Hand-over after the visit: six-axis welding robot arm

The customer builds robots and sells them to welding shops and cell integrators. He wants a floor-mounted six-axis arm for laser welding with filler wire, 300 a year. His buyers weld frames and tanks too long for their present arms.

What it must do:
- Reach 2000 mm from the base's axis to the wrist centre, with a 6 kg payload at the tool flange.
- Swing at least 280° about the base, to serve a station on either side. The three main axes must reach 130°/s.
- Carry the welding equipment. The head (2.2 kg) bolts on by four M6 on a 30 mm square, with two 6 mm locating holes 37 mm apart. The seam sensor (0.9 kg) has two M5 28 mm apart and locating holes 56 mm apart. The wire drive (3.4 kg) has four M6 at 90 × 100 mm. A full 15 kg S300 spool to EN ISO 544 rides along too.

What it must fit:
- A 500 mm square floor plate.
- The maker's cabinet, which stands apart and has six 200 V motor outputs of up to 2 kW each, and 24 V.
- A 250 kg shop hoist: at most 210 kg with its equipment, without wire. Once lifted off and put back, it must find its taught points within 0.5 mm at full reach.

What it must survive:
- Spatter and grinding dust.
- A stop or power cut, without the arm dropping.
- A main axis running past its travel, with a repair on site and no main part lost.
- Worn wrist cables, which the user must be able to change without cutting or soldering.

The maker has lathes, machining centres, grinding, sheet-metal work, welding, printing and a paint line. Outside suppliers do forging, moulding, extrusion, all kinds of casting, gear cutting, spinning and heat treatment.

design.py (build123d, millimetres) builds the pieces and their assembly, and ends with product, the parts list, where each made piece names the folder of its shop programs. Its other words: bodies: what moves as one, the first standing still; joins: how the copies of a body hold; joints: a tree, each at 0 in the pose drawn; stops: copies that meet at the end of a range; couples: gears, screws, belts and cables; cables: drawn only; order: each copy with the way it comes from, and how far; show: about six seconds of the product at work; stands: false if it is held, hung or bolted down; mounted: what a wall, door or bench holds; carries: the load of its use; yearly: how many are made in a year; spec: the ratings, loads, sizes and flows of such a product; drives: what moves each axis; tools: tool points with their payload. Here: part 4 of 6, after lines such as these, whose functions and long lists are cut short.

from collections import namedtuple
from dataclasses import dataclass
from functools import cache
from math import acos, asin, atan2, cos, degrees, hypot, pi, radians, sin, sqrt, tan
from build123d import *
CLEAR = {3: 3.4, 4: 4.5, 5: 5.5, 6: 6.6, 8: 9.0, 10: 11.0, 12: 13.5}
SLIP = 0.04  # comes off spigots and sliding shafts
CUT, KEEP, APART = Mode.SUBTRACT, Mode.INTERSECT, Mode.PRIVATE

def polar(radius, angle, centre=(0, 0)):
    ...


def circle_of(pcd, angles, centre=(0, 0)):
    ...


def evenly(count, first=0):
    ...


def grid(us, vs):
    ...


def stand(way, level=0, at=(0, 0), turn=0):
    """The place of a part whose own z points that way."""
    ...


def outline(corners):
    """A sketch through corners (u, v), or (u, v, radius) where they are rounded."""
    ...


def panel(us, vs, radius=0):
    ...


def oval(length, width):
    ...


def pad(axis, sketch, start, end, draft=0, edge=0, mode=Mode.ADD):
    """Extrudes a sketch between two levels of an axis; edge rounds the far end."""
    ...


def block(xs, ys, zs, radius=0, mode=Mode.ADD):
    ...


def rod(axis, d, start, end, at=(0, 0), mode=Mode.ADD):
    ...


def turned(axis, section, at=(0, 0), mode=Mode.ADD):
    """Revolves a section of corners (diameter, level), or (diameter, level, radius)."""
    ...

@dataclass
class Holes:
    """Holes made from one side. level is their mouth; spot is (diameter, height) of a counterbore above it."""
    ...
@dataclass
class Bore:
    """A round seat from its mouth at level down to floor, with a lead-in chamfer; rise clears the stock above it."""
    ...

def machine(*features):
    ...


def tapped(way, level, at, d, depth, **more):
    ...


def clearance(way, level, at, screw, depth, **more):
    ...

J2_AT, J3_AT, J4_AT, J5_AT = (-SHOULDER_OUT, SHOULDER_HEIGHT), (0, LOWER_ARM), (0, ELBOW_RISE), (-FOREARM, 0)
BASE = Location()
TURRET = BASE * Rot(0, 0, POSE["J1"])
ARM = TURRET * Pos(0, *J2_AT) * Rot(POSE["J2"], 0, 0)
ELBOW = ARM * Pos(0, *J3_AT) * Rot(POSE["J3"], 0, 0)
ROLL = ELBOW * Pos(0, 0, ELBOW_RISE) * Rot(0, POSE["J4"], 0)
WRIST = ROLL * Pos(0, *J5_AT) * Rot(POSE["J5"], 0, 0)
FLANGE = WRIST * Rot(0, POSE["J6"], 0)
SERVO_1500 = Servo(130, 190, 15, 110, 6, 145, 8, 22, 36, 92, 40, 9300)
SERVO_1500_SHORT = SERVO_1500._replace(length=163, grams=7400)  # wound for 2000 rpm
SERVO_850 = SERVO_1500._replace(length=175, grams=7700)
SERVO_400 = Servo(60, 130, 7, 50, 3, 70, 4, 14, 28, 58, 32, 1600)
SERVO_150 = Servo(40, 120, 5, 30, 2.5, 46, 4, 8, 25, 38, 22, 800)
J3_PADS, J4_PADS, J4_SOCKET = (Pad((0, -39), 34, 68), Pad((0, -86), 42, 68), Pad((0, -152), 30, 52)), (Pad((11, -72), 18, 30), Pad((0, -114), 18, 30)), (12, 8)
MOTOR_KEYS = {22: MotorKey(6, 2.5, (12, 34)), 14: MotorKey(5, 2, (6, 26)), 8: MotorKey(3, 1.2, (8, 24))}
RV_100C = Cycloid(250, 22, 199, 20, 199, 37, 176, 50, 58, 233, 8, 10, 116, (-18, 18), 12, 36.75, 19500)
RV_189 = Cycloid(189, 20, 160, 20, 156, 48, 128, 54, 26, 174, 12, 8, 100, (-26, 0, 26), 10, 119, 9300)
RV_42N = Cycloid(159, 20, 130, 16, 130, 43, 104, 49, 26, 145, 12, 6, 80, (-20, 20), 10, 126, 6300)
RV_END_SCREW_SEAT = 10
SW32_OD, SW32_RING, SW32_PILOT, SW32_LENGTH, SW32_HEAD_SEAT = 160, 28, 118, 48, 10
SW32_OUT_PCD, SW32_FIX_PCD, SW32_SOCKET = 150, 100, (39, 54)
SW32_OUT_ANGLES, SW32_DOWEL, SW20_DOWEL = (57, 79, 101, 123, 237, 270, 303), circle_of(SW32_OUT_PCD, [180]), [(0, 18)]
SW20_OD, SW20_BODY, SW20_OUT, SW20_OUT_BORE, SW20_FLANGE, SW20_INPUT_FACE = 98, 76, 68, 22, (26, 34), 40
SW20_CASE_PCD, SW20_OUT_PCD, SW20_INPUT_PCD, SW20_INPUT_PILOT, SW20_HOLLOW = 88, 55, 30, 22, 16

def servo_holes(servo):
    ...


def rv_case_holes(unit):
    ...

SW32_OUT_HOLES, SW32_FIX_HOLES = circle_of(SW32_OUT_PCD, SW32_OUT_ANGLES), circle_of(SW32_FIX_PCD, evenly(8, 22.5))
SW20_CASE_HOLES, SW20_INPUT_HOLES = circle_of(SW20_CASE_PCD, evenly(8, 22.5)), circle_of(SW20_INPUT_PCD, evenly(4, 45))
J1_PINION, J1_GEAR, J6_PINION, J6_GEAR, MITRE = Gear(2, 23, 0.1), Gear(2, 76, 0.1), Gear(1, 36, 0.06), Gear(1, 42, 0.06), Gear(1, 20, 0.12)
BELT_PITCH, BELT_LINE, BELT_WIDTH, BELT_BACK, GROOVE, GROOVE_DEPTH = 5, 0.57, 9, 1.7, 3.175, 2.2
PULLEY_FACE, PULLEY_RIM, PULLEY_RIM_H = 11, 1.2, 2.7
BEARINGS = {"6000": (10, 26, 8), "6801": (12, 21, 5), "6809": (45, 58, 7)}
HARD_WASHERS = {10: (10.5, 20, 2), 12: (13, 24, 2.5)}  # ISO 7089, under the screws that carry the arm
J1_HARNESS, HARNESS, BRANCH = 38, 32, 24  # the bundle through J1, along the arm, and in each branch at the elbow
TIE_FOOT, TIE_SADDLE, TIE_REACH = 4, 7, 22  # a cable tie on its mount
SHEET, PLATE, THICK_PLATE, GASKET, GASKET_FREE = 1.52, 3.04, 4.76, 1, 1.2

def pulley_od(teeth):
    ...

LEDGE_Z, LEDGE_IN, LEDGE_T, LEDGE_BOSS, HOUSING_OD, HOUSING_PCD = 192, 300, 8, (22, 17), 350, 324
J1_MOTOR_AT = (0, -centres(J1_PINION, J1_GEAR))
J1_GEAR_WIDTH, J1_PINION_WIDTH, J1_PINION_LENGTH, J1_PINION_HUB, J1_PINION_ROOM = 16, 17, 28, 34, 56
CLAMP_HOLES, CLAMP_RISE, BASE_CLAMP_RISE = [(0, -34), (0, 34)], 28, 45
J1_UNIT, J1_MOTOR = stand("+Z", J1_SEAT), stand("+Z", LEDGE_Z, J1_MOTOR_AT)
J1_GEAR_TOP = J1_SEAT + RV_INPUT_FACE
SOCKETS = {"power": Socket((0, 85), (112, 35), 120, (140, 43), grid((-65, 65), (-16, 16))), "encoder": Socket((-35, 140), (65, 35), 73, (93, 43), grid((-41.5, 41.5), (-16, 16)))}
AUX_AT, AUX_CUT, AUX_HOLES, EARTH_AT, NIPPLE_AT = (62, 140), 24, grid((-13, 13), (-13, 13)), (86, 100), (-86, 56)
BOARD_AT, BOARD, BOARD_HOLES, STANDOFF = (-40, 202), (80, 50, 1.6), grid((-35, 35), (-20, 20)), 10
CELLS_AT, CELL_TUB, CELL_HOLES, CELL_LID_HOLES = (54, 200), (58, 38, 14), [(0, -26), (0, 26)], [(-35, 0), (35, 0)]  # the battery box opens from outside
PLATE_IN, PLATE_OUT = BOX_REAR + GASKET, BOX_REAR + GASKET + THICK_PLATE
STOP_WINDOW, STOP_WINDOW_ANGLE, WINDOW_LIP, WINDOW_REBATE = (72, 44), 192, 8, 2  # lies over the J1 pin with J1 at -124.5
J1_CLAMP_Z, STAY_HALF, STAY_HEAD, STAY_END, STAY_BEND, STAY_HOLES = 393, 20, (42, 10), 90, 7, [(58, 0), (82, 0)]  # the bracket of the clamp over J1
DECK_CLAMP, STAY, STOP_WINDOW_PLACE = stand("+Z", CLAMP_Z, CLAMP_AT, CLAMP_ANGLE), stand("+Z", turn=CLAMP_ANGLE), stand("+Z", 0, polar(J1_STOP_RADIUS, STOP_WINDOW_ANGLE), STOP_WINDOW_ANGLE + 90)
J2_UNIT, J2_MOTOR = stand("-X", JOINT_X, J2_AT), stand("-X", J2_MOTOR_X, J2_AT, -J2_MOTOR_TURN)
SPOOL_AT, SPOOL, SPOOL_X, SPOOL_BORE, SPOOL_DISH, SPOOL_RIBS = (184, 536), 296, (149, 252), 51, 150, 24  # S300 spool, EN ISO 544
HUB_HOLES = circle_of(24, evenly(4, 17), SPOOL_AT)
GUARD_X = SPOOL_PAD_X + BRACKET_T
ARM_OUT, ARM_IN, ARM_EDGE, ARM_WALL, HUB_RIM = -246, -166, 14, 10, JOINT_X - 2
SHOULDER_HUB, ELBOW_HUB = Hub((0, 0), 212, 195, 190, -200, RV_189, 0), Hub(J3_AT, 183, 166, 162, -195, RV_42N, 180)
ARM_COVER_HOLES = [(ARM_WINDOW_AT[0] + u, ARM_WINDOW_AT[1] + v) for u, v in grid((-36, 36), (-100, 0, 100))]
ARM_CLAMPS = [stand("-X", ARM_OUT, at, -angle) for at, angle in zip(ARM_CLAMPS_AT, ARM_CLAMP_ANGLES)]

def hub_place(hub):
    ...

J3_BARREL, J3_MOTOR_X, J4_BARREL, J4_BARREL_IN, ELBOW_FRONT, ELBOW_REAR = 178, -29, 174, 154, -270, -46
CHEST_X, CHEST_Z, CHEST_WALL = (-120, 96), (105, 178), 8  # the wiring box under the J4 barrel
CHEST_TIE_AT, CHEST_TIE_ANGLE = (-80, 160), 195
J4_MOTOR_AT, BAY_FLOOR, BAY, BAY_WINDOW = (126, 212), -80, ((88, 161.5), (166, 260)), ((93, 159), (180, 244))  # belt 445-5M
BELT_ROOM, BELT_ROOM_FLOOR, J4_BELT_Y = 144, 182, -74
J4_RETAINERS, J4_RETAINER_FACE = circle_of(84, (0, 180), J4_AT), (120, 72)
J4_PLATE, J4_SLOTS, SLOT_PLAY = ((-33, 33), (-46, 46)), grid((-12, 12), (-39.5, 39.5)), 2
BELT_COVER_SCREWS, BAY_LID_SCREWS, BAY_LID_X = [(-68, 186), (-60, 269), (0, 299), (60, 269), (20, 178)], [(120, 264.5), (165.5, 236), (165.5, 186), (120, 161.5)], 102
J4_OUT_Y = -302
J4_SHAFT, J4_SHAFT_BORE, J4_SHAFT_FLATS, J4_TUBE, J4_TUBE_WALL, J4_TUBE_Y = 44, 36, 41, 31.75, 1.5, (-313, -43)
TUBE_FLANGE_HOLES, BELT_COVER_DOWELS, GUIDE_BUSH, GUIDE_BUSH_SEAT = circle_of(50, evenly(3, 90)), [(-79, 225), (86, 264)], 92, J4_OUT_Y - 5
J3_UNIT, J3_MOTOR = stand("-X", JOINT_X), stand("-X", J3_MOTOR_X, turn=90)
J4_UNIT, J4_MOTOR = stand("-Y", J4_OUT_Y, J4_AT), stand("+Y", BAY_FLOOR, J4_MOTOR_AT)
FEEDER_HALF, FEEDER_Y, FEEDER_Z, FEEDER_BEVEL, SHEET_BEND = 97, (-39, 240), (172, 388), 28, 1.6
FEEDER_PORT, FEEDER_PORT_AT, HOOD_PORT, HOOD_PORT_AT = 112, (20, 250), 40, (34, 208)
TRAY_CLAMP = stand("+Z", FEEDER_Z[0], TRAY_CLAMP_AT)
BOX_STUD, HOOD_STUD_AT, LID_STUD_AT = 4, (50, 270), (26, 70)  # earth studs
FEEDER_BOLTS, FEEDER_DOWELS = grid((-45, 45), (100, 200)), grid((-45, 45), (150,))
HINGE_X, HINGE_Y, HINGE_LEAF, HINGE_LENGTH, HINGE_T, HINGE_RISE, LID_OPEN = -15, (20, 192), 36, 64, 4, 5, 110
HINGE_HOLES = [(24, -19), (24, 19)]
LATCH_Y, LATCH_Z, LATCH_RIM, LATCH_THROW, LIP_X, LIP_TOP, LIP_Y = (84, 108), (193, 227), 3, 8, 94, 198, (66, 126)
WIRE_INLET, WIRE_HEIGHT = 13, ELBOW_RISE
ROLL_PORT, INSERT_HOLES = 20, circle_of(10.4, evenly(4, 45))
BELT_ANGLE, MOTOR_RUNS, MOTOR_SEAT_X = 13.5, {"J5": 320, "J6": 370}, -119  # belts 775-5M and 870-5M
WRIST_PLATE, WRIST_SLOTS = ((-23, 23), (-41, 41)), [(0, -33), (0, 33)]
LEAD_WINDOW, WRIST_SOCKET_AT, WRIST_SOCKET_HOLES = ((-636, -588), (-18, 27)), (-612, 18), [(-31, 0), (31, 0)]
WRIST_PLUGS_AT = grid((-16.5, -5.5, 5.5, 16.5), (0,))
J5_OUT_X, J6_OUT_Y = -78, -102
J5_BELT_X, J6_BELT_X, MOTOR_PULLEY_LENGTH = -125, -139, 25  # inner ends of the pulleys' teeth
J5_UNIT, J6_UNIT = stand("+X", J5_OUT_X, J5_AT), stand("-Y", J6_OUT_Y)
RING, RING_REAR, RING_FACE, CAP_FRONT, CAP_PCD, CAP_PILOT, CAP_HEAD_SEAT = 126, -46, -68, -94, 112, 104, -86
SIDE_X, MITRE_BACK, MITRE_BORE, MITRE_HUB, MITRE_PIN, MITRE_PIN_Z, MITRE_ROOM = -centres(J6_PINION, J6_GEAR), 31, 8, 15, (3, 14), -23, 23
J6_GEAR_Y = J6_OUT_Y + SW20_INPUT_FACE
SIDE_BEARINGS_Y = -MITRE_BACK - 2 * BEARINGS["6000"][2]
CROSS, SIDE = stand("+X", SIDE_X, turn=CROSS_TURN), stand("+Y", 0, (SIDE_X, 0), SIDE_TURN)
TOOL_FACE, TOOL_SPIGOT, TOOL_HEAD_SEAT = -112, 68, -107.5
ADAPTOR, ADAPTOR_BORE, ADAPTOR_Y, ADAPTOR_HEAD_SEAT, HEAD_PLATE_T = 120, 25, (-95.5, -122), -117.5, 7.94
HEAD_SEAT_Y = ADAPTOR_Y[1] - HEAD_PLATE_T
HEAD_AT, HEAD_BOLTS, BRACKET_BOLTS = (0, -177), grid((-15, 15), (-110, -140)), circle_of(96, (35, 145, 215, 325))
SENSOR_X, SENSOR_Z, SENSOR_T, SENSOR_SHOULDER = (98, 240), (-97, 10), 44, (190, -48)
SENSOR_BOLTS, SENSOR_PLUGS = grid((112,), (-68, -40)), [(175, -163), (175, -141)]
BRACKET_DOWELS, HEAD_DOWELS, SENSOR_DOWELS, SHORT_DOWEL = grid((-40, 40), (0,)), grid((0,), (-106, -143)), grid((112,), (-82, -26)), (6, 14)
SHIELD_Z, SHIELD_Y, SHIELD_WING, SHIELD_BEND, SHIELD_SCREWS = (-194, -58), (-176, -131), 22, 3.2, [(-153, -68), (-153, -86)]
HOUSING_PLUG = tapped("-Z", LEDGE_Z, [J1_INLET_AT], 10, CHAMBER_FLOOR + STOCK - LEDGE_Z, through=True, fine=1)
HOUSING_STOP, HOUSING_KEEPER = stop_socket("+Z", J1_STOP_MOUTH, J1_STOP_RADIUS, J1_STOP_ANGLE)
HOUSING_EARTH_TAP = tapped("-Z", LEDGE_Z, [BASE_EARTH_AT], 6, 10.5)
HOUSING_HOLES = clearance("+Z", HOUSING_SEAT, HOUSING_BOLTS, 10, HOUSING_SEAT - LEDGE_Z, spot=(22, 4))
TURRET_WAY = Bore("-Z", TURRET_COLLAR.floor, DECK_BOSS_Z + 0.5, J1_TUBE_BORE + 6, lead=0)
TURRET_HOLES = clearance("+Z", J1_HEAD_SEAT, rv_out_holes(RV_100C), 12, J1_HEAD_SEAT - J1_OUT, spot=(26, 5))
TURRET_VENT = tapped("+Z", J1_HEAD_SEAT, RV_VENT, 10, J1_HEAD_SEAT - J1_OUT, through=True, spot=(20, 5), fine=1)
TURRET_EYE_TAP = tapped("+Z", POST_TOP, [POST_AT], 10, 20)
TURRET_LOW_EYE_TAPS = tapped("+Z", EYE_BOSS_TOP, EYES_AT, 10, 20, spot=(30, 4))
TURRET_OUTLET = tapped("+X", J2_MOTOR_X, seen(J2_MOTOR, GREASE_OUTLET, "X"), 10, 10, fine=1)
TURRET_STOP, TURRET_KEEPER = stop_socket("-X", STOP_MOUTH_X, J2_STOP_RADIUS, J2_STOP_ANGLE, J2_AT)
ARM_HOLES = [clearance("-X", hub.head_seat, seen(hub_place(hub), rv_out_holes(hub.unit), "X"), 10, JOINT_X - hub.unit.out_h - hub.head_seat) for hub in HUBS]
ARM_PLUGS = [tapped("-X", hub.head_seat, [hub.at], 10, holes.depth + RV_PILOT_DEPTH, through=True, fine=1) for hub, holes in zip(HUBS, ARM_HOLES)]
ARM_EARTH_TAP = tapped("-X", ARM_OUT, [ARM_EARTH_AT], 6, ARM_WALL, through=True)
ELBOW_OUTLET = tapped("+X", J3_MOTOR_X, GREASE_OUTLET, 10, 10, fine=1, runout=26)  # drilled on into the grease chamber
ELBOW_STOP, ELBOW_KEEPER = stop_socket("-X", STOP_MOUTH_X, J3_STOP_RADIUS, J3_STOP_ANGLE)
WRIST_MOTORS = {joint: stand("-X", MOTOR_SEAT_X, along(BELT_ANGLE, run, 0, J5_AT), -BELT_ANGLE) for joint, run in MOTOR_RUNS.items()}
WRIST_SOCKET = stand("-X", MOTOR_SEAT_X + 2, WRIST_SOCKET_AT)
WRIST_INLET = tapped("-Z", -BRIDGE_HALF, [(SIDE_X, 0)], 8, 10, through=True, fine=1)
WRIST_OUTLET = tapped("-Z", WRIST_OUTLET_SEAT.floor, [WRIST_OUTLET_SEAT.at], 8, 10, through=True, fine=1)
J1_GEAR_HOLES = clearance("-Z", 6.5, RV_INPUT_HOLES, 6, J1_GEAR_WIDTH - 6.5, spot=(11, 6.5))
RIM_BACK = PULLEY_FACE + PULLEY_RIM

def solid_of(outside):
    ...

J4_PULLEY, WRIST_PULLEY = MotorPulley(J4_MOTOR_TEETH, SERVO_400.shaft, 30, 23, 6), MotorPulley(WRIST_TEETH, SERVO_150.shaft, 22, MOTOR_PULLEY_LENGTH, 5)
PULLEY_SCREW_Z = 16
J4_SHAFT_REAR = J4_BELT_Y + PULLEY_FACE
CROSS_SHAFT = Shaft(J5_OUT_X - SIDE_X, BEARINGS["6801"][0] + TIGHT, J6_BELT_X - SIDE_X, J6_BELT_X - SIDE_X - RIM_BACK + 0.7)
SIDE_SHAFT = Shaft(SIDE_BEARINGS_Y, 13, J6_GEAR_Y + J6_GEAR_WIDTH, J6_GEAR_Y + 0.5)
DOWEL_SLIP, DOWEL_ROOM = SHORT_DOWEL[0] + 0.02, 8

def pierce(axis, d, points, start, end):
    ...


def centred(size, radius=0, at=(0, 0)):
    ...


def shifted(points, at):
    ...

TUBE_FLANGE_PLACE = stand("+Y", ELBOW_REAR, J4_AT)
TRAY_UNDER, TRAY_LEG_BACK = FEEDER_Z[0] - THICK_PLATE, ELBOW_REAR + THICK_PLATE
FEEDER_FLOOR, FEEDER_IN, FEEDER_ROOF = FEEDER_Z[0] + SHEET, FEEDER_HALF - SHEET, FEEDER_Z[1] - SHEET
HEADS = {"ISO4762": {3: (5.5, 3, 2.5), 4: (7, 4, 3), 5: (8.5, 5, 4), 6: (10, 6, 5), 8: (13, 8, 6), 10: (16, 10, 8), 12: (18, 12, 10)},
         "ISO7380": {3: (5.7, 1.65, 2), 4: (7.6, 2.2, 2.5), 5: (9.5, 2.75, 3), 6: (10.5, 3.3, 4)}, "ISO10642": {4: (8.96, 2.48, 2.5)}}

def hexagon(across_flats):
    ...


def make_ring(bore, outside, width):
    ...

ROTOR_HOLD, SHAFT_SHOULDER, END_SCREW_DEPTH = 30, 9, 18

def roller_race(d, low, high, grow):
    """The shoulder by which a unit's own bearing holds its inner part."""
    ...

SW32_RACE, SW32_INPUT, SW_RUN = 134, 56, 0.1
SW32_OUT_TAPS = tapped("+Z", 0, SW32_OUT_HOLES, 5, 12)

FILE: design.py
@cache
def make_sw32_case():
    with BuildPart() as case:
        turned("Z", [(SW32_INPUT + 2 * SW_RUN, -SW32_LENGTH), (SW32_PILOT - 1, -SW32_LENGTH), (SW32_PILOT - SLIP, 0.5 - SW32_LENGTH), (SW32_PILOT - SLIP, -SW32_RING), (SW32_RACE, -SW32_RING),
                     *roller_race(SW32_RACE, -20, -10, 0), (SW32_RACE, -2.5), (SW32_INPUT + 2 * SW_RUN, -2.5), *roller_race(SW32_INPUT, -30, -20, SW_RUN)[::-1]])
        machine(clearance("+Z", -SW32_HEAD_SEAT, SW32_FIX_HOLES, 6, SW32_LENGTH - SW32_HEAD_SEAT, spot=(11, SW32_HEAD_SEAT)))
    return case.part


@cache
def make_sw32_output():
    with BuildPart() as ring:
        turned("Z", [(SW32_RACE + 2 * SW_RUN, -SW32_RING), (SW32_OD - SLIP, -SW32_RING), (SW32_OD - SLIP, -0.5), (SW32_OD - 1, 0), (SW32_RACE, 0), (SW32_RACE, -0.5),
                     (SW32_INPUT + 1, -0.5), (SW32_INPUT + 1, -2), (SW32_RACE + 2 * SW_RUN, -2), *roller_race(SW32_RACE, -20, -10, SW_RUN)[::-1]])
        pierce("Z", 19, SW32_FIX_HOLES, -2, 0)
        machine(SW32_OUT_TAPS, Holes("+Z", 0, SW32_DOWEL, 5.02, 8))
    return ring.part


@cache
def make_sw32_input():
    floor, mouth = (-depth for depth in SW32_SOCKET)
    with BuildSketch() as socket:
        Circle(J4_SHAFT / 2)
        Rectangle(J4_SHAFT_FLATS, J4_SHAFT, mode=KEEP)
    with BuildPart() as generator:
        turned("Z", [(J4_SHAFT_BORE, mouth), (SW32_INPUT, mouth), *roller_race(SW32_INPUT, -30, -20, 0), (SW32_INPUT, -1), (J4_SHAFT_BORE, -1)])
        pad("Z", socket.sketch, mouth, floor, mode=CUT)
    return generator.part


SW20_INPUT, SW20_OUT_DEPTH = 38, 16
SW20_OUT_TAPS = tapped("+Z", 0, circle_of(SW20_OUT_PCD, evenly(12)), 4, 8)
SW20_INPUT_TAPS = tapped("-Z", -SW20_INPUT_FACE, SW20_INPUT_HOLES, 3, 7)


@cache
def make_sw20_case(seal=None):
    """The J6 unit's back is a wall of the wrist's gear chamber, and has a seat for a lip seal."""
    (front, back), hollow = (-depth for depth in SW20_FLANGE), SW20_INPUT + 2 * SW_RUN
    with BuildPart() as case:
        turned("Z", [(hollow, back), (SW20_OD, back), (SW20_OD, front), (SW20_BODY - SLIP, front), (SW20_BODY - SLIP, -3.5), (SW20_BODY - 1, -3), (SW20_OUT + 2 * SW_RUN, -3),
                     *roller_race(SW20_OUT, -12, -7, SW_RUN)[::-1], (SW20_OUT + 2 * SW_RUN, -SW20_OUT_DEPTH - SW_RUN), (hollow, -SW20_OUT_DEPTH - SW_RUN), *roller_race(SW20_INPUT, -28, -22, SW_RUN)[::-1]])
        pierce("Z", CLEAR[4], SW20_CASE_HOLES, back, front)
        if seal:
            machine(Bore("-Z", back, back + seal[2], seal[1], lead=0.3))
    return case.part


@cache
def make_sw20_output():
    with BuildPart() as output:
        turned("Z", [(SW20_OUT_BORE, -SW20_OUT_DEPTH), (SW20_OUT, -SW20_OUT_DEPTH), *roller_race(SW20_OUT, -12, -7, 0), (SW20_OUT - SLIP, -3), (SW20_OUT - SLIP, -0.3), (SW20_OUT - 0.6, 0), (SW20_OUT_BORE, 0)])
        machine(SW20_OUT_TAPS, Holes("+Z", 0, SW20_DOWEL, 4.02, 6))
    return output.part


@cache
def make_sw20_input():
    face, top = -SW20_INPUT_FACE, -SW20_OUT_DEPTH - 0.5
    with BuildPart() as generator:
        turned("Z", [(SW20_HOLLOW, face - 3), (SW20_INPUT_PILOT - SLIP, face - 3), (SW20_INPUT_PILOT - SLIP, face), (SW20_INPUT, face), *roller_race(SW20_INPUT, -28, -22, 0), (SW20_INPUT, top), (SW20_HOLLOW, top)])
        machine(SW20_INPUT_TAPS)
    return generator.part


@cache
def make_mitre_gear():
    """The apex is the origin and the hub lies toward -z."""
    cone, face_width, m = MITRE.module * MITRE.teeth / sqrt(2), 4.5, MITRE.module
    on_cone = lambda run, rise, side=0: Vector((run + rise) / sqrt(2), side, (rise - run) / sqrt(2))
    half_gap = lambda rise: (pi * m / 4 + MITRE.backlash / 2 + rise * tan(radians(20)) + 0.1 * rise * rise / m) * (1 + rise / cone / 2)
    heel = [on_cone(cone, rise * m, side * half_gap(rise * m)) for side in (1, -1) for rise in (-1.25, -0.5, 0.25, 1.1)[::side]]
    toe = 1 - face_width / cone
    gap = Solid.make_loft([Wire.make_polygon([corner * size for corner in heel]) for size in (toe - 0.1, 1.1)], ruled=True)
    blank = [on_cone(cone, -2 * m) * toe, on_cone(cone, m) * toe, on_cone(cone, m), on_cone(cone, -2.5 * m)]
    with BuildPart() as gear:
        solid_of([*[(2 * corner.X, corner.Z) for corner in blank], (MITRE_HUB, blank[-1].Z), (MITRE_HUB, -MITRE_BACK)])
        rod("Z", MITRE_BORE, -MITRE_BACK, 0, mode=CUT)
        pierce("X", MITRE_PIN[0], [(0, MITRE_PIN_Z)], -MITRE_HUB, MITRE_HUB)
        add([Rot(0, 0, angle) * gap for angle in evenly(MITRE.teeth, 180 / MITRE.teeth)], mode=CUT)
    return gear.part


@cache
def make_belt(first, second, apart):
    """Round a pulley at the origin and one on the x axis; the teeth that lie in the grooves are left out"""
    radii = pulley_od(first) / 2, pulley_od(second) / 2
    lean = degrees(acos((radii[0] - radii[1]) / apart))
    touch = lambda k, side, grow=0: Vector(polar(radii[k] + grow, side * lean, (k * apart, 0)))
    with BuildSketch() as band:
        for grow, mode in ((BELT_BACK, Mode.ADD), (0, CUT)):
            with BuildLine():
                for k, way in enumerate((-1, 1)):
                    ThreePointArc(touch(k, 1, grow), (k * apart + way * (radii[k] + grow), 0), touch(k, -1, grow))
                    Line(touch(0, way, grow), touch(1, way, grow))
            make_face(mode=mode)
        run = (touch(1, 1) - touch(0, 1)).length
        steps = [step / run for step in range(15, int(run) - 14, BELT_PITCH)]
        with Locations(*[touch(0, side, -0.45) * (1 - t) + touch(1, side, -0.45) * t for side in (1, -1) for t in steps]):
            Circle(1.5)
    with BuildPart() as belt:
        extrude(band.sketch, BELT_WIDTH)
    return belt.part


# ---------------------------------------------------------------- electrical fittings

SOCKET_T, SOCKET_DEPTH = 4, 22


def bulkhead_housing(size):
    pad("Z", centred(size.flange, 4), 0, SOCKET_T)
    pad("Z", centred((size.hood, size.flange[1]), 5), SOCKET_T, 28)
    pad("Z", centred((size.cut[0] - 1, size.cut[1] - 1), 3), 0, -SOCKET_DEPTH)
    pad("Z", centred(size.cut, 3), 28, 18, mode=CUT)
    add([rod("X", 8, side * size.hood / 2, side * (size.hood / 2 + 5.5), (0, 20), APART) for side in (1, -1)])
    pierce("Z", CLEAR[4], size.holes, 0, SOCKET_T)


@cache
def make_bulkhead_socket():
    with BuildPart() as socket:
        bulkhead_housing(SOCKETS["encoder"])
        pierce("Z", 2.5, grid(range(-24, 25, 8), (-10, 0, 10)), 10, 18)
    return socket.part


@cache
def make_power_socket():
    """The pins are on the robot, so that the cabinet's live lead ends in shrouded contacts."""
    with BuildPart() as socket:
        bulkhead_housing(SOCKETS["power"])
        add([rod("Z", 4, 18, 27, at, APART) for at in grid((8, 24, 40), (-10, 0, 10))])
        add([rod("Z", 1.6, 18, 26, at, APART) for at in grid((-10, -16, -28, -34), range(-10, 11, 4))])
    return socket.part


@cache
def make_round_socket():
    with BuildPart() as socket:
        pad("Z", centred((33, 33), 3), 0, 3)
        solid_of([(AUX_CUT - 1, -SOCKET_DEPTH), (AUX_CUT - 1, 3), (25, 3), (25, 18)])
        rod("Z", 20, 8, 18, mode=CUT)
        pierce("Z", CLEAR[3], AUX_HOLES, 0, 3)
    return socket.part


CELL, CELL_LENGTH, CELL_PITCH, CELL_HEIGHT = 14.3, 50.3, 16, -4
HOLDER, HOLDER_FLANGE, HOLDER_RIM, CELL_LID = (84, 64), 3, 7, (84, 44, 2.5)
HOLDER_TAPS = tapped("+Z", HOLDER_RIM, CELL_LID_HOLES, 3, HOLDER_RIM, through=True)


@cache
def make_cell_holder():
    """A tub that hangs in the connector plate from outside; its sprung clips reach over the cells."""
    with BuildPart() as holder:
        pad("Z", centred(HOLDER, 5), 0, HOLDER_FLANGE)
        pad("Z", centred(CELL_LID, 5), HOLDER_FLANGE, HOLDER_RIM)
        pad("Z", centred(CELL_TUB, 3), 0, -CELL_TUB[2])
        pad("Z", centred([side - 4 for side in CELL_TUB], 1), HOLDER_RIM, CELL_HEIGHT + 2.5, mode=CUT)
        add([rod("X", CELL, -CELL_LENGTH / 2, CELL_LENGTH / 2, (side * CELL_PITCH / 2, CELL_HEIGHT), APART) for side in (1, -1)], mode=CUT)
        pierce("Z", CLEAR[4], CELL_HOLES, 0, HOLDER_FLANGE)
        machine(HOLDER_TAPS)
    return holder.part


@cache
def make_cell_lid():
    with BuildPart() as lid:
        pad("Z", centred(CELL_LID, 5), 0, CELL_LID[2], edge=1)
        pierce("Z", CLEAR[3], CELL_LID_HOLES, 0, CELL_LID[2])
    return lid.part


@cache
def make_cell():
    with BuildPart() as cell:
        solid_of([(13.5, 0), (CELL, 0.5), (CELL, 48.6), (13.5, 49.1), (5.1, 49.1), (5.1, CELL_LENGTH)])
    return cell.part


CLAMP_FOOT, BASE_CLAMP_FOOT, CLAMP_HALF, CLAMP_OUTSIDE = 4, 18, 8, 48
BASE_CLAMP_TAPS = tapped("-Z", 0, CLAMP_HOLES, 5, 13, runout=1)


def clamp_body(foot, rise, bundle):
    """Its two halves and their rubber liner are drawn as one"""
    run = -CLAMP_HALF, CLAMP_HALF
    block(run, (CLAMP_HOLES[0][1] - CLAMP_HALF, CLAMP_HOLES[1][1] + CLAMP_HALF), (0, foot))
    rod("X", CLAMP_OUTSIDE, *run, (0, rise))
    block(run, (-CLAMP_OUTSIDE / 2, CLAMP_OUTSIDE / 2), (0, rise))
    rod("X", bundle, *run, (0, rise), CUT)


@cache
def make_harness_clamp(bundle):
    with BuildPart() as clamp:
        clamp_body(CLAMP_FOOT, CLAMP_RISE, bundle)
        pierce("Z", CLEAR[5], CLAMP_HOLES, 0, CLAMP_FOOT)
    return clamp.part


@cache
def make_base_clamp():
    with BuildPart() as clamp:
        clamp_body(BASE_CLAMP_FOOT, BASE_CLAMP_RISE, J1_HARNESS)
        machine(BASE_CLAMP_TAPS)
    return clamp.part


@cache
def make_cable_tie(bundle):
    """Closed round a bundle that runs along x, on its screw mount."""
    band = TIE_REACH - 4, TIE_REACH + 4
    with BuildPart() as tie:
        pad("Z", panel((-7, band[1]), (-7, 7), 2), 0, TIE_FOOT)
        block(band, (-5, 5), (TIE_FOOT, TIE_SADDLE + 1))
        rod("X", bundle + 3, *band, (0, TIE_SADDLE + bundle / 2))
        rod("X", bundle, *band, (0, TIE_SADDLE + bundle / 2), CUT)
        rod("Z", CLEAR[5], 0, TIE_FOOT, mode=CUT)
    return tie.part


GLAND_THREAD, GLAND_FLATS, GLAND_NUT = 10, 46, 6
BARREL, BARREL_ENDS, BARREL_THREAD, INSERT, INSERT_DEPTH, PLUG_BACK = 36, (17, -22), 10, 28, 8, 24


def keyed_insert(grow):
    """The section of a plug's insert, with the groove for its key."""
    with BuildSketch() as insert:
        Circle(INSERT / 2 + grow)
        add(panel((INSERT / 2 - 2 + grow, INSERT), (grow - 2, 2 - grow)), mode=CUT)
    return insert.sketch


@cache
def make_elbow_coupler():
    """Parts the wrist's and the feeder's cables from the harness, in the wall of the feeder box."""
    with BuildPart() as coupler:
        pad("Z", hexagon(GLAND_FLATS), 0, 5)
        rod("Z", HOOD_PORT - 0.2, -SHEET, 0)
        rod("Z", HOOD_PORT, -GLAND_THREAD, -SHEET)
        rod("Z", BARREL, *BARREL_ENDS)
        for end, inward in zip(BARREL_ENDS, (-1, 1)):
            pad("Z", keyed_insert(0.1), end, end + inward * INSERT_DEPTH, mode=CUT)
    return coupler.part


@cache
def make_elbow_plug():
    """Its coupling ring is drawn in one with it"""
    with BuildPart() as plug:
        turned("Z", [(0, 0), (BARREL, 0), (BARREL, -BARREL_THREAD), (BARREL + 6, -BARREL_THREAD), (BARREL + 6, 4), (BRANCH + 6, 6), (BRANCH + 6, PLUG_BACK, 2), (0, PLUG_BACK)])
        pad("Z", keyed_insert(0), 0, 0.5 - INSERT_DEPTH)
    return plug.part


WRIST_SOCKET_T, WRIST_SOCKET_BACK, WRIST_PLUG_TOP = 3, -12, 16


@cache
def make_wrist_socket():
    """A feed-through block: the motors' leads plug into its front, and the loom into its back."""
    with BuildPart() as socket:
        pad("Z", centred((72, 16), 4), 0, WRIST_SOCKET_T)
        pad("Z", centred((44, 12), 3), 0, WRIST_SOCKET_BACK)
        pierce("Z", 8, WRIST_PLUGS_AT, WRIST_SOCKET_T - 7, WRIST_SOCKET_T)
        pierce("Z", 8, WRIST_PLUGS_AT, WRIST_SOCKET_BACK, WRIST_SOCKET_BACK + 7)
        pierce("Z", CLEAR[4], WRIST_SOCKET_HOLES, 0, WRIST_SOCKET_T)
    return socket.part


@cache
def make_wrist_plug():
    with BuildPart() as plug:
        solid_of([(7.9, -3.5), (7.9, WRIST_SOCKET_T), (10, WRIST_SOCKET_T), (10, WRIST_PLUG_TOP - 4), (7, WRIST_PLUG_TOP)])
    return plug.part


ANGLE_PLUG_RISE, ANGLE_PLUG_REACH = 16, 20


@cache
def make_angle_plug():
    """Screws into a socket of the J4 motor; the cable leaves along x. Its coupling nut is drawn in one with it"""
    thread, depth = J4_SOCKET
    with BuildPart() as plug:
        solid_of([(thread - 1, 1 - depth), (thread, 1.5 - depth), (thread, 0), (15, 0), (15, 8), (11, 8), (11, ANGLE_PLUG_RISE)])
        turned("X", [(0, -7), (13, -7, 3), (13, ANGLE_PLUG_REACH - 6), (8, ANGLE_PLUG_REACH), (0, ANGLE_PLUG_REACH)], (0, ANGLE_PLUG_RISE))
    return plug.part


@cache
def make_gland_nut():
    with BuildPart() as nut:
        pad("Z", hexagon(GLAND_FLATS), 0, GLAND_NUT)
        rod("Z", HOOD_PORT, 0, GLAND_NUT, mode=CUT)
    return nut.part


@cache
def make_edge_bush(hole):
    with BuildPart() as bush:
        turned("Z", [(hole - 2.5, -6), (hole, -6), (hole, 0), (hole + 4, 0), (hole + 4, 1.5), (hole - 2.5, 1.5, 1)])
    return bush.part


@cache
def make_way_seal():
    """Its lip lies on the harness, which still twists in it."""
    hole = TURRET_WAY.d
    with BuildPart() as seal:
        turned("Z", [(hole - 4, -8), (hole, -8), (hole, 0), (hole + 8, 0), (hole + 8, 2), (J1_HARNESS, 2), (J1_HARNESS, 1), (hole - 4, 0)])
    return seal.part


@cache
def make_window_plug():
    """Its bead snaps under the lip of the deck."""
    length, width = STOP_WINDOW
    with BuildPart() as plug:
        pad("Z", oval(length + 6, width + 6), 0, 2)
        pad("Z", oval(length, width), 0, -WINDOW_LIP)
        pad("Z", oval(length + 1.6, width + 1.6), -WINDOW_LIP, -WINDOW_LIP - 3, 25)
        pad("Z", oval(length - 6, width - 6), 0, -WINDOW_LIP - 3, mode=CUT)
    return plug.part


@cache
def make_sealing_insert():
    with BuildPart() as insert:
        rod("Z", ROLL_PORT, -12, 0)
        pierce("Z", 6, INSERT_HOLES, -12, 0)
    return insert.part


# ---------------------------------------------------------------- the feeder box's fittings and the spool

KNUCKLE, HINGE_PIN, HINGE_MIDDLE = 9, 5, 17


def hinge_leaf(side):
    """The axis is y; the leaf lies under it, toward that side."""
    under, top = -HINGE_RISE, HINGE_T - HINGE_RISE
    pad("Z", outline([(side * 5, -HINGE_LENGTH / 2), (side * HINGE_LEAF, -HINGE_LENGTH / 2, 12), (side * HINGE_LEAF, HINGE_LENGTH / 2, 12), (side * 5, HINGE_LENGTH / 2)]), under, top)
    for u, v in HINGE_HOLES:
        turned("Z", [(0, under), (CLEAR[4], under), (CLEAR[4], top - 2.23), (HEADS["ISO10642"][4][0], top), (0, top)], (side * u, v), CUT)


@cache
def make_hinge_fixed():
    with BuildPart() as leaf:
        hinge_leaf(-1)
        for ys in ((-HINGE_LENGTH / 2, -HINGE_MIDDLE - 0.1), (HINGE_MIDDLE + 0.1, HINGE_LENGTH / 2)):
            rod("Y", KNUCKLE, *ys)
            block((-6, 0), ys, (-KNUCKLE / 2, HINGE_T - HINGE_RISE))
        rod("Y", HINGE_PIN, -HINGE_LENGTH / 2, HINGE_LENGTH / 2)
    return leaf.part


@cache
def make_hinge_moving():
    """The lug on its knuckle meets the fixed leaf when the lid is open."""
    with BuildPart() as leaf:
        hinge_leaf(1)
        rod("Y", KNUCKLE, -HINGE_MIDDLE, HINGE_MIDDLE)
        block((0, 6), (-HINGE_MIDDLE, HINGE_MIDDLE), (-KNUCKLE / 2, HINGE_T - HINGE_RISE))
        pad("Y", Rot(0, 0, -LID_OPEN) * panel((-7, -3.5), (HINGE_T - HINGE_RISE, 1)), -5, 5)
        rod("Y", HINGE_PIN + 0.06, -HINGE_MIDDLE, HINGE_MIDDLE, mode=CUT)
    return leaf.part


LATCH_MIDDLE, BOLT_X, BOLT_HALF, BOLT_TIP = sum(LATCH_Y) / 2, (LIP_X - SHEET - 4.6, LIP_X - SHEET - 0.6), 7, LIP_TOP - 4.5
THUMB_Z, THUMB_HALF, BOLT_TOP = (LATCH_Z[0] + 9, LATCH_Z[1] - 6 - LATCH_THROW), 5, LATCH_Z[1] - LATCH_THROW - 3


@cache
def make_latch_body():
    """Snaps into the lid's cut-out."""
    grown = lambda span, by: (span[0] - by, span[1] + by)
    with BuildPart() as body:
        pad("X", panel(grown(LATCH_Y, LATCH_RIM), grown(LATCH_Z, LATCH_RIM), 1.5), FEEDER_HALF, FEEDER_HALF + 1.5)
        block((BOLT_X[0] - 2, FEEDER_HALF), grown(LATCH_Y, -0.05), grown(LATCH_Z, -0.05))
        block((0, FEEDER_IN), LATCH_Y, (LATCH_Z[0], LIP_TOP + 1), mode=CUT)
        for y, side in zip(LATCH_Y, (-1, 1)):
            pad("Z", outline([(FEEDER_IN, y - side), (FEEDER_IN, y + side * 0.5), (FEEDER_IN - 3, y - side * 0.05), (FEEDER_IN - 3, y - side)]), *grown(LATCH_Z, -10))
        block(grown(BOLT_X, 0.05), grown((LATCH_MIDDLE,) * 2, BOLT_HALF + 0.05), (LATCH_Z[0], BOLT_TOP + LATCH_THROW + 1), mode=CUT)
        block((BOLT_X[1], FEEDER_HALF + 2), grown((LATCH_MIDDLE,) * 2, THUMB_HALF + 0.05), (THUMB_Z[0], THUMB_Z[1] + LATCH_THROW), mode=CUT)
    return body.part


@cache
def make_latch_bolt():
    with BuildPart() as bolt:
        pad("Y", outline([(BOLT_X[1], BOLT_TIP), (BOLT_X[1], BOLT_TOP), (BOLT_X[0], BOLT_TOP), (BOLT_X[0], BOLT_TIP + 6)]), LATCH_MIDDLE - BOLT_HALF, LATCH_MIDDLE + BOLT_HALF)
        block((BOLT_X[1], FEEDER_HALF + 2.5), (LATCH_MIDDLE - THUMB_HALF, LATCH_MIDDLE + THUMB_HALF), THUMB_Z)
    return bolt.part


FEEDER_TAPS = tapped("-Z", FEEDER_FLOOR, FEEDER_BOLTS, 6, 12, through=True)
FEEDER_LEAD = (-60, 105, 300)


@cache
def make_wire_feeder():
    """Four-roll drive with its gear motor; the wire leaves on the line of J4"""
    foot = FEEDER_FLOOR + 12
    with BuildPart() as feeder:
        pad("Z", panel((-58, 58), (86, 214), 8), FEEDER_FLOOR, foot)
        block((-28, -8), (86, 214), (foot, 340))
        block((-8, 12), (90, 210), (WIRE_HEIGHT + 34, WIRE_HEIGHT + 50))
        add([rod("X", 30, -8, 8, at, APART) for at in grid((125, 175), (WIRE_HEIGHT - 15.5, WIRE_HEIGHT + 15.5))])
        for ys in ((70, 104), (196, 228)):
            rod("Y", 18, *ys, (-2, WIRE_HEIGHT))
        rod("X", 76, -84, -28, (150, 290))
        rod("Y", 12, FEEDER_LEAD[1], 130, FEEDER_LEAD[::2])
        rod("X", 64, -8, 70, (150, 305))
        machine(FEEDER_TAPS, Holes("-Z", FEEDER_FLOOR, FEEDER_DOWELS, DOWEL_SLIP, DOWEL_ROOM))
    return feeder.part


# The hub takes an S300 spool to EN ISO 544: bore 50.5 to 53, 100 to 103 wide, drive hole 10 at 44.5, but for its cap
HUB_BACK, HUB_AXLE, HUB_SLEEVE, HUB_NUT, HUB_THREAD, SPOOL_WEB = GUARD_X + SHEET, 36, 50, 68, 42, 226
HUB_FLANGE, HUB_HEAD, HUB_END, HUB_NUT_REACH, SPOOL_PIN_AT = SPOOL_X[0] - 4, 214, SPOOL_X[1] - 5, 24, (0, -44.5)
HUB_TAPS = tapped("-Z", HUB_BACK, shifted(HUB_HOLES, [-c for c in SPOOL_AT]), 6, 15)


@cache
def make_hub_axle():
    with BuildPart() as axle:
        solid_of([(72, HUB_BACK), (72, HUB_FLANGE), (HUB_AXLE, HUB_FLANGE), (HUB_AXLE, HUB_HEAD), (HUB_THREAD - 1, HUB_HEAD), (HUB_THREAD - 1, HUB_HEAD + 6)])
        machine(HUB_TAPS)
    return axle.part


@cache
def make_hub_sleeve():
    """Its friction face lies on the axle's flange; the pin drives the spool."""
    seat = SPOOL_X[0]
    with BuildPart() as sleeve:
        turned("Z", [(HUB_AXLE + 0.1, HUB_FLANGE), (110, HUB_FLANGE), (110, seat), (HUB_SLEEVE, seat), (HUB_SLEEVE, HUB_END - 1), (HUB_SLEEVE - 2, HUB_END),
                     (HUB_THREAD, HUB_END), (HUB_THREAD, HUB_HEAD), (HUB_AXLE + 0.1, HUB_HEAD)])
        rod("Z", 9.8, seat, seat + 12, SPOOL_PIN_AT)
    return sleeve.part


@cache
def make_hub_nut():
    """Screws into the sleeve, 19 deep on the widest spool."""
    face = SPOOL_X[1]
    with BuildPart() as nut:
        turned("Z", [(HUB_THREAD - 10, face - HUB_NUT_REACH), (HUB_THREAD, face - HUB_NUT_REACH), (HUB_THREAD, face), (HUB_NUT, face), (HUB_NUT, face + 8, 2), (0, face + 8), (0, face), (HUB_THREAD - 10, face)])
    return nut.part


@cache
def make_spool():
    """The centre tube runs the whole width; the outer face is dished round it."""
    (inner, outer), barrel, wall, rib = SPOOL_X, 190, 3, 3
    tube = SPOOL_BORE + 2 * wall
    with BuildPart() as spool:
        turned("Z", [(SPOOL_BORE, inner), (SPOOL, inner), (SPOOL, inner + wall + rib), (barrel, inner + wall + rib), (barrel, outer - wall - rib), (SPOOL, outer - wall - rib), (SPOOL, outer), (SPOOL - 6, outer),
                     (SPOOL - 6, outer - rib), (barrel, outer - rib), (barrel, outer), (SPOOL_DISH, outer), (SPOOL_DISH - 4, SPOOL_WEB), (tube, SPOOL_WEB), (tube, outer), (SPOOL_BORE, outer)])
        turned("Z", [(tube, inner + wall), (barrel - 6, inner + wall), (barrel - 6, outer - wall), (SPOOL_DISH + 6, outer - wall), (SPOOL_DISH + 2, SPOOL_WEB - wall), (tube, SPOOL_WEB - wall)], mode=CUT)
        pierce("Z", 10, [SPOOL_PIN_AT], inner, outer)
        add([Rot(0, 0, angle) * block((barrel / 2 - 1, SPOOL / 2 - 2), (-1.2, 1.2), (outer - rib, outer), mode=APART) for angle in evenly(SPOOL_RIBS)])
    return spool.part


# ---------------------------------------------------------------- laser head and seam sensor

HEAD_BARREL, HEAD_FRONT = 44, -207
HEAD_Z = {"plug": (100, 133), "socket": (49, 100), "collimator": (-8, 49), "tube": (-92, -8), "body": (-178, -92), "window": (-214, -178), "nozzle": (-346, -214)}
HEAD_TAPS = tapped("+Y", HEAD_SEAT_Y, HEAD_BOLTS, 6, 12)
DRAWER_X, DRAWER_Z = (-26, 28), (-203, -185)


@cache
def make_head_body():
    """Focusing tube and window block, with the wobble unit at its side."""
    with BuildPart() as body:
        rod("Z", HEAD_BARREL + 2, *HEAD_Z["tube"], HEAD_AT)
        block((-28, 28), (HEAD_FRONT + 4, -150), HEAD_Z["body"], 3)
        block((-24, 24), (-151, HEAD_SEAT_Y), (-150, -100))
        block((-34, 34), (HEAD_FRONT, -150), HEAD_Z["window"], 1.5)
        block((26, 76), (-180, -138), (-28, 20), 2)
        rod("Z", 40, -76, -27, (52, -159))
        block((26, 78), (-180, -138), (-130, -75), 2)
        block((14, 40), (-172, -142), (-90, -20), 2)
        add([rod("Z", 10, 19, 26, at, APART) for at in ((40, -160), (62, -160))])
        block(DRAWER_X, (HEAD_FRONT, HEAD_FRONT + 30), DRAWER_Z, mode=CUT)
        add([rod("Y", 9, HEAD_FRONT + 5, HEAD_FRONT - 1, at, APART) for at in grid((-18, 18), (-104, -166))])
        machine(HEAD_TAPS, Holes("+Y", HEAD_SEAT_Y, HEAD_DOWELS, DOWEL_SLIP, DOWEL_ROOM))
    return body.part


@cache
def make_head_collimator():
    """With a collar round its foot."""
    low, high = HEAD_Z["collimator"]
    with BuildPart() as collimator:
        turned("Z", [(0, low), (HEAD_BARREL + 4, low), (HEAD_BARREL + 4, low + 10), (HEAD_BARREL, low + 10), (HEAD_BARREL, high), (0, high)], HEAD_AT)
    return collimator.part


@cache
def make_head_socket():
    low, high = HEAD_Z["socket"]
    with BuildPart() as socket:
        turned("Z", [(0, low), (HEAD_BARREL + 2, low), (HEAD_BARREL + 2, high - 6), (HEAD_BARREL - 4, high - 3), (26, high - 3), (26, high), (0, high)], HEAD_AT)
    return socket.part


@cache
def make_head_plug():
    low, high = HEAD_Z["plug"]
    with BuildPart() as plug:
        turned("Z", [(0, low), (17, low), (17, low + 14), (14, low + 16), (14, high, 3), (0, high)], HEAD_AT)
    return plug.part


@cache
def make_head_knob():
    with BuildPart() as knob:
        turned("X", [(0, 2 - HEAD_BARREL / 2 - 3), (8, 2 - HEAD_BARREL / 2 - 3), (8, -30), (18, -30), (18, -44, 3), (0, -44)], (HEAD_AT[1], -70))
    return knob.part


@cache
def make_head_drawer():
    with BuildPart() as drawer:
        block(DRAWER_X, (HEAD_FRONT - 8, HEAD_FRONT + 30), DRAWER_Z)
        for x in (DRAWER_X[0] + 5, DRAWER_X[1] - 5):
            turned("Y", [(0, HEAD_FRONT - 8), (10, HEAD_FRONT - 8), (10, HEAD_FRONT - 17, 1), (0, HEAD_FRONT - 17)], (x, sum(DRAWER_Z) / 2))
    return drawer.part


@cache
def make_head_nozzle():
    low, high = HEAD_Z["nozzle"]
    with BuildPart() as nozzle:
        turned("Z", [(24, high), (33, high), (33, high - 40), (12, low), (7, low)], HEAD_AT)
    return nozzle.part


SENSOR_Y = HEAD_SEAT_Y - SENSOR_T, HEAD_SEAT_Y
SENSOR_TAPS = [tapped("+Y", HEAD_SEAT_Y, SENSOR_BOLTS, 5, 10), tapped("-X", SENSOR_X[0], SHIELD_SCREWS, 4, 7)]
SENSOR_PLUG_TOP = 72


@cache
def make_seam_sensor():
    """Camera and line laser in one case, with two plugs and two air fittings on top and a button on the slope."""
    (left, right), (low, high) = SENSOR_X, SENSOR_Z
    with BuildPart() as sensor:
        pad("Y", outline([(left, low, 2), (right, low, 3), (right, SENSOR_SHOULDER[1], 3), (SENSOR_SHOULDER[0], high, 3), (left, high, 2)]), *SENSOR_Y)
        for at in SENSOR_PLUGS:
            turned("Z", [(0, high), (16, high), (16, high + 24), (19, high + 24), (19, SENSOR_PLUG_TOP - 10), (11, SENSOR_PLUG_TOP), (0, SENSOR_PLUG_TOP)], at)
        for at in ((128, -160), (128, -142)):
            turned("Z", [(0, high), (14, high), (14, high + 12), (11, high + 12), (11, high + 24), (0, high + 24)], at)
        slope = Vector(right - SENSOR_SHOULDER[0], 0, SENSOR_SHOULDER[1] - high).normalized()
        button = Plane(Vector(SENSOR_SHOULDER[0], SENSOR_Y[0] + 17, high) + slope * 16, z_dir=(-slope.Z, 0, slope.X))
        add(button * turned("Z", [(0, -1), (12, -1), (12, 1.5), (8, 1.5), (8, 3, 1), (0, 3)], mode=APART))
        machine(Holes("+Y", HEAD_SEAT_Y, SENSOR_DOWELS, DOWEL_SLIP, DOWEL_ROOM))
        machine(*SENSOR_TAPS, Holes("-Z", low, [(150, -152)], 24, 2), Holes("-Y", SENSOR_Y[0], [(left + 8, high - 8), (186, 0), (right - 7, -54), (right - 7, low + 8)], 5, 1))
    return sensor.part


@cache
def make_sensor_vane():
    """Shades the line laser's window."""
    with BuildPart() as vane:
        pad("Y", outline([(206, SENSOR_Z[0]), (234, SENSOR_Z[0]), (184, -152)]), -162, -158)
    return vane.part


# ---------------------------------------------------------------- where things sit


def on(frame, way, level, points):
    return [frame * stand(way, level, at) for at in points]


def mouths(frame, holes):
    return on(frame, holes.way, holes.level, holes.at)


def up(place, z):
    return place * Pos(0, 0, z)


def paired(dowel, diamond):
    """The places of a round dowel and of its diamond pin, which is turned to face it."""
    line = (diamond.inverse() * dowel).position
    return dowel, diamond * Rot(0, 0, degrees(atan2(line.Y, line.X)))


def flipped(place, z):
    return place * Pos(0, 0, z) * Rot(180, 0, 0)


J1_ROTOR = stand("+Z", LEDGE_Z, J1_MOTOR_AT, 270)
J1_GEAR_PLACE = stand("+Z", J1_GEAR_TOP - J1_GEAR_WIDTH)
J1_PINION_TOP, END_WASHER = SHAFT_SHOULDER + J1_PINION_LENGTH, 2
UNITS = {"J1": J1_UNIT, "J2": TURRET * J2_UNIT, "J3": ELBOW * J3_UNIT, "J4": ELBOW * J4_UNIT, "J5": ROLL * J5_UNIT, "J6": WRIST * J6_UNIT}
OUTPUTS = {"J1": TURRET * J1_UNIT, "J2": ARM * hub_place(SHOULDER_HUB), "J3": ARM * hub_place(ELBOW_HUB), "J4": ROLL * stand("-Y", J4_OUT_Y), "J5": WRIST * stand("+X", J5_OUT_X), "J6": FLANGE * J6_UNIT}
MOTORS = {"J1": J1_MOTOR, "J2": TURRET * J2_MOTOR, "J3": ELBOW * J3_MOTOR, "J4": ELBOW * J4_MOTOR, **{joint: ROLL * place for joint, place in WRIST_MOTORS.items()}}
SERVOS = {"J1": SERVO_1500_SHORT, "J2": SERVO_1500, "J3": SERVO_850, "J4": SERVO_400, "J5": SERVO_150, "J6": SERVO_150}
CYCLOIDS = {"J1": RV_100C, "J2": RV_189, "J3": RV_42N}
J4_SHAFT_PLACE, J4_PULLEY_PLACE = ELBOW * stand("-Y", J4_SHAFT_REAR, J4_AT), up(MOTORS["J4"], J4_BELT_Y - BAY_FLOOR)
J4_SPAN = Vector(J4_MOTOR_AT) - Vector(J4_AT)
J4_BELT = ELBOW * stand("-Y", J4_SHAFT_REAR - 1, J4_AT, degrees(atan2(J4_SPAN.Y, J4_SPAN.X)))

WRIST_PULLEYS = [up(MOTORS["J5"], MOTOR_SEAT_X - J5_BELT_X), flipped(MOTORS["J6"], MOTOR_SEAT_X - J6_BELT_X + PULLEY_FACE)]
WRIST_BELTS = {joint: ROLL * stand("-X", x - 1, J5_AT, -BELT_ANGLE) for joint, x in (("J5", J5_BELT_X), ("J6", J6_BELT_X))}
J5_PULLEY_PLACE = ROLL * stand("+X", J5_BELT_X - PULLEY_FACE, J5_AT)
WRIST_SHAFTS = (WRIST * CROSS, CROSS_SHAFT), (WRIST * SIDE, SIDE_SHAFT)
J6_PULLEY_PLACE, J6_PINION_PLACE = flipped(WRIST * CROSS, CROSS_SHAFT.collar_end), up(WRIST * SIDE, J6_GEAR_Y)
SHAFT_ENDS = [up(J6_PULLEY_PLACE, RIM_BACK), flipped(J6_PINION_PLACE, 0)]
WRIST_BEARINGS = [up(WRIST * CROSS, CROSS_SHAFT.seat_end), *[up(WRIST * SIDE, SIDE_BEARINGS_Y + k * BEARINGS["6000"][2]) for k in range(2)]]
J4_BEARING = ELBOW * stand("-Y", BAY_FLOOR, J4_AT)
J6_GEAR_PLACE, CAP_PLACE = WRIST * stand("+Y", J6_GEAR_Y), WRIST * stand("-Y", RING_FACE)
ADAPTOR_PLACE, BRACKET_PLACE = FLANGE * stand("-Y", TOOL_FACE), FLANGE * stand("-Y", ADAPTOR_Y[1])
HINGES = [ELBOW * Pos(HINGE_X, y, FEEDER_Z[1] + HINGE_RISE) for y in HINGE_Y]
HUB = TURRET * stand("+X", 0, SPOOL_AT)
SOCKET_PLACES = {**{name: stand("+Y", PLATE_OUT, size.at) for name, size in SOCKETS.items()}, "aux": stand("+Y", PLATE_OUT, AUX_AT)}
BOARD_PLACE, HOLDER_PLACE, EARTH_PLACE = stand("-Y", PLATE_OUT - STANDOFF, BOARD_AT), stand("+Y", PLATE_OUT, CELLS_AT), stand("-Y", PLATE_OUT, EARTH_AT)
EYES = mouths(TURRET, TURRET_EYE_TAP) + mouths(TURRET, TURRET_LOW_EYE_TAPS)
J1_CLAMP, CLAMPS = TURRET * STAY * stand("-X", CLAMP_RISE, (0, J1_CLAMP_Z), -90), [TURRET * DECK_CLAMP, *[ARM * place for place in ARM_CLAMPS], ELBOW * TRAY_CLAMP]
STOPS = (BASE, HOUSING_STOP, HOUSING_KEEPER), (TURRET, TURRET_STOP, TURRET_KEEPER), (ELBOW, ELBOW_STOP, ELBOW_KEEPER)
STOP_PINS, KEEPERS = [frame * stand(keeper.way, keeper.level, socket.at) for frame, socket, keeper in STOPS], [mouths(frame, keeper)[0] for frame, _, keeper in STOPS]
CHEST_TIE, GLAND_PLACE = ELBOW * stand("-X", CHEST_X[0], CHEST_TIE_AT, -CHEST_TIE_ANGLE), ELBOW * stand("-X", -FEEDER_HALF, HOOD_PORT_AT)
ELBOW_PLUGS, WRIST_PLUGS = [up(GLAND_PLACE, BARREL_ENDS[0]), flipped(GLAND_PLACE, BARREL_ENDS[1])], on(ROLL * WRIST_SOCKET, "+Z", 0, WRIST_PLUGS_AT)
LOOM_PLUGS = [flipped(place, WRIST_SOCKET_BACK + WRIST_SOCKET_T) for place in WRIST_PLUGS]
J4_PLUGS = [MOTORS["J4"] * stand("+Y", top, at, 90) for at, _, top in J4_PADS]
TUBE_MOUTH_PLACE, MITRE_PINS = ELBOW * stand("+Y", J4_TUBE_Y[1], J4_AT), [place * stand("+X", 0, (0, MITRE_PIN_Z)) for place, _ in WRIST_SHAFTS]
BOX_STUDS, BOX_LUG = [ELBOW * stand("+X", -FEEDER_HALF, HOOD_STUD_AT), ELBOW * stand("-Z", FEEDER_Z[1], LID_STUD_AT)], (4.3, 8, 0.8)
BOX_LUGS = [up(BOX_STUDS[k], SHEET + layer * BOX_LUG[2]) for k, layer in ((0, 0), (0, 1), (1, 0))]
EARTHS, LUG = mouths(BASE, HOUSING_EARTH_TAP) + mouths(ARM, ARM_EARTH_TAP), 1.6
# Each gear chamber has a grease inlet and an outlet. J1's inlet is led by a hose to a nipple on the connector plate; the strain wave units are greased for life.
J1_INLET, NIPPLE = mouths(BASE, HOUSING_PLUG)[0], stand("+Y", PLATE_OUT, NIPPLE_AT)
GREASE_PLUGS = [place for frame, tap in (*[(ARM, plug) for plug in ARM_PLUGS], (TURRET, TURRET_VENT), (TURRET, TURRET_OUTLET), (ELBOW, ELBOW_OUTLET)) for place in mouths(frame, tap)]
WRIST_GREASE_PLUGS = [up(mouths(WRIST, tap)[0], rise) for tap, rise in ((WRIST_INLET, 1), (WRIST_OUTLET, 0))]
BRACKET_PINS = [paired(*on(BRACKET_PLACE, *pair)) for pair in (("-Z", HEAD_PLATE_T, BRACKET_DOWELS), ("+Z", 0, HEAD_DOWELS), ("+Z", 0, SENSOR_DOWELS))]
TRAY_PINS, COVER_PINS = paired(*on(ELBOW, "+Z", TRAY_UNDER, FEEDER_DOWELS)), paired(*on(ELBOW, "+Y", ELBOW_REAR, BELT_COVER_DOWELS))
RETAINING, J4_RETAINING, SPACER = (4.3, 9, 0.8), (4.3, 30, 1.5), (12.1, 14.5, 2.7)
GASKET_SQUEEZE = (GASKET_FREE - GASKET) / 2
WASHER = 0.8
SLOT_WASHERS = {"J4": on(MOTORS["J4"], "+Z", THICK_PLATE, J4_SLOTS), "wrist": [place for joint in MOTOR_RUNS for place in on(MOTORS[joint], "+Z", THICK_PLATE, WRIST_SLOTS)]}
# On their washers, M12 at 55 kN and M10 at 40 kN press the castings with 180 MPa. At a friction of 0.15 the outputs of J1, J2 and J3 then hold 2870, 2700 and 1440 N m.
HARD_SEATS = {"Housing": (10, mouths(BASE, HOUSING_HOLES)), "Turret": (12, mouths(TURRET, TURRET_HOLES)), "Shoulder": (10, mouths(ARM, ARM_HOLES[0])), "Elbow": (10, mouths(ARM, ARM_HOLES[1]))}

Screws = namedtuple("Screws", "standard d length places")
CAP, BUTTON, SUNK, GRUB = "ISO4762", "ISO7380", "ISO10642", "ISO4026"


def behind_ears(*joints):
    return [place for joint in joints for place in on(MOTORS[joint], "-Z", -SERVOS[joint].ear, servo_holes(SERVOS[joint]))]


def on_case(joint):
    return on(UNITS[joint], "+Z", CYCLOIDS[joint].flange, rv_case_holes(CYCLOIDS[joint]))


def on_washers(name, length):
    d, places = HARD_SEATS[name]
    return Screws(CAP, d, length, [up(place, HARD_WASHERS[d][2]) for place in places])


def washers(name):
    d, places = HARD_SEATS[name]
    return [(place, make_ring(*HARD_WASHERS[d])) for place in places]


def on_key(places, size):
    return Screws(GRUB, 4, size.screw, [place * stand("+X", size.bore / 2 + MOTOR_KEYS[size.bore].proud + size.screw, (0, PULLEY_SCREW_Z)) for place in places])


# Cap screws are of class 12.9, the others 10.9, and all go in with thread locker, which the product does not list
SCREWS = {
    "Housing screw": on_washers("Housing", 35),
    "J1 case screw": Screws(CAP, RV_100C.case_screw, 40, on_case("J1")),
    "J1 motor screw": Screws(CAP, 8, 25, behind_ears("J1")),
    "J1 gear screw": Screws(CAP, 6, 20, mouths(J1_GEAR_PLACE, J1_GEAR_HOLES)),
    "J1 pinion screw": Screws(BUTTON, 6, 16, [up(J1_ROTOR, J1_PINION_TOP + END_WASHER)]),
    "Turret screw": on_washers("Turret", 45),
    "J2 case screw": Screws(CAP, 8, 35, on_case("J2")),
    "J2 motor screw": Screws(CAP, 8, 25, behind_ears("J2")),
    "J2 input screw": Screws(CAP, 6, 25, [up(MOTORS["J2"], SERVO_1500.shaft_l + RV_END_SCREW_SEAT)]),
    "Shoulder screw": on_washers("Shoulder", 40),
    "Elbow screw": on_washers("Elbow", 40),
    "Arm cover screw": Screws(BUTTON, 5, 12, on(ARM, "-X", ARM_OUT - PLATE, ARM_COVER_HOLES)),
    "J3 case screw": Screws(CAP, 6, 30, on_case("J3")),
    "J3 motor screw": Screws(CAP, 8, 25, behind_ears("J3")),
    "J3 input screw": Screws(CAP, 6, 25, [up(MOTORS["J3"], SERVO_850.shaft_l + RV_END_SCREW_SEAT)]),
    "J4 case screw": Screws(CAP, 6, 50, on(UNITS["J4"], "+Z", -SW32_HEAD_SEAT, SW32_FIX_HOLES)),
    "J4 retainer screw": Screws(BUTTON, 4, 8, on(ELBOW, "+Y", BAY_FLOOR + J4_RETAINING[2], J4_RETAINERS)),
    "J4 motor screw": Screws(CAP, 4, 12, behind_ears("J4")),
    "J4 plate screw": Screws(CAP, 4, 12, [up(place, WASHER) for place in SLOT_WASHERS["J4"]]),
    "J4 pulley screw": on_key([J4_PULLEY_PLACE], J4_PULLEY),
    "Belt cover screw": Screws(BUTTON, 4, 10, on(ELBOW, "+Y", ELBOW_REAR + PLATE, BELT_COVER_SCREWS)),
    "Tube flange screw": Screws(BUTTON, 4, 10, on(ELBOW * TUBE_FLANGE_PLACE, "+Z", PLATE, TUBE_FLANGE_HOLES)),
    "Bay lid screw": Screws(BUTTON, 4, 10, on(ELBOW, "+Y", ELBOW_REAR + PLATE, BAY_LID_SCREWS)),
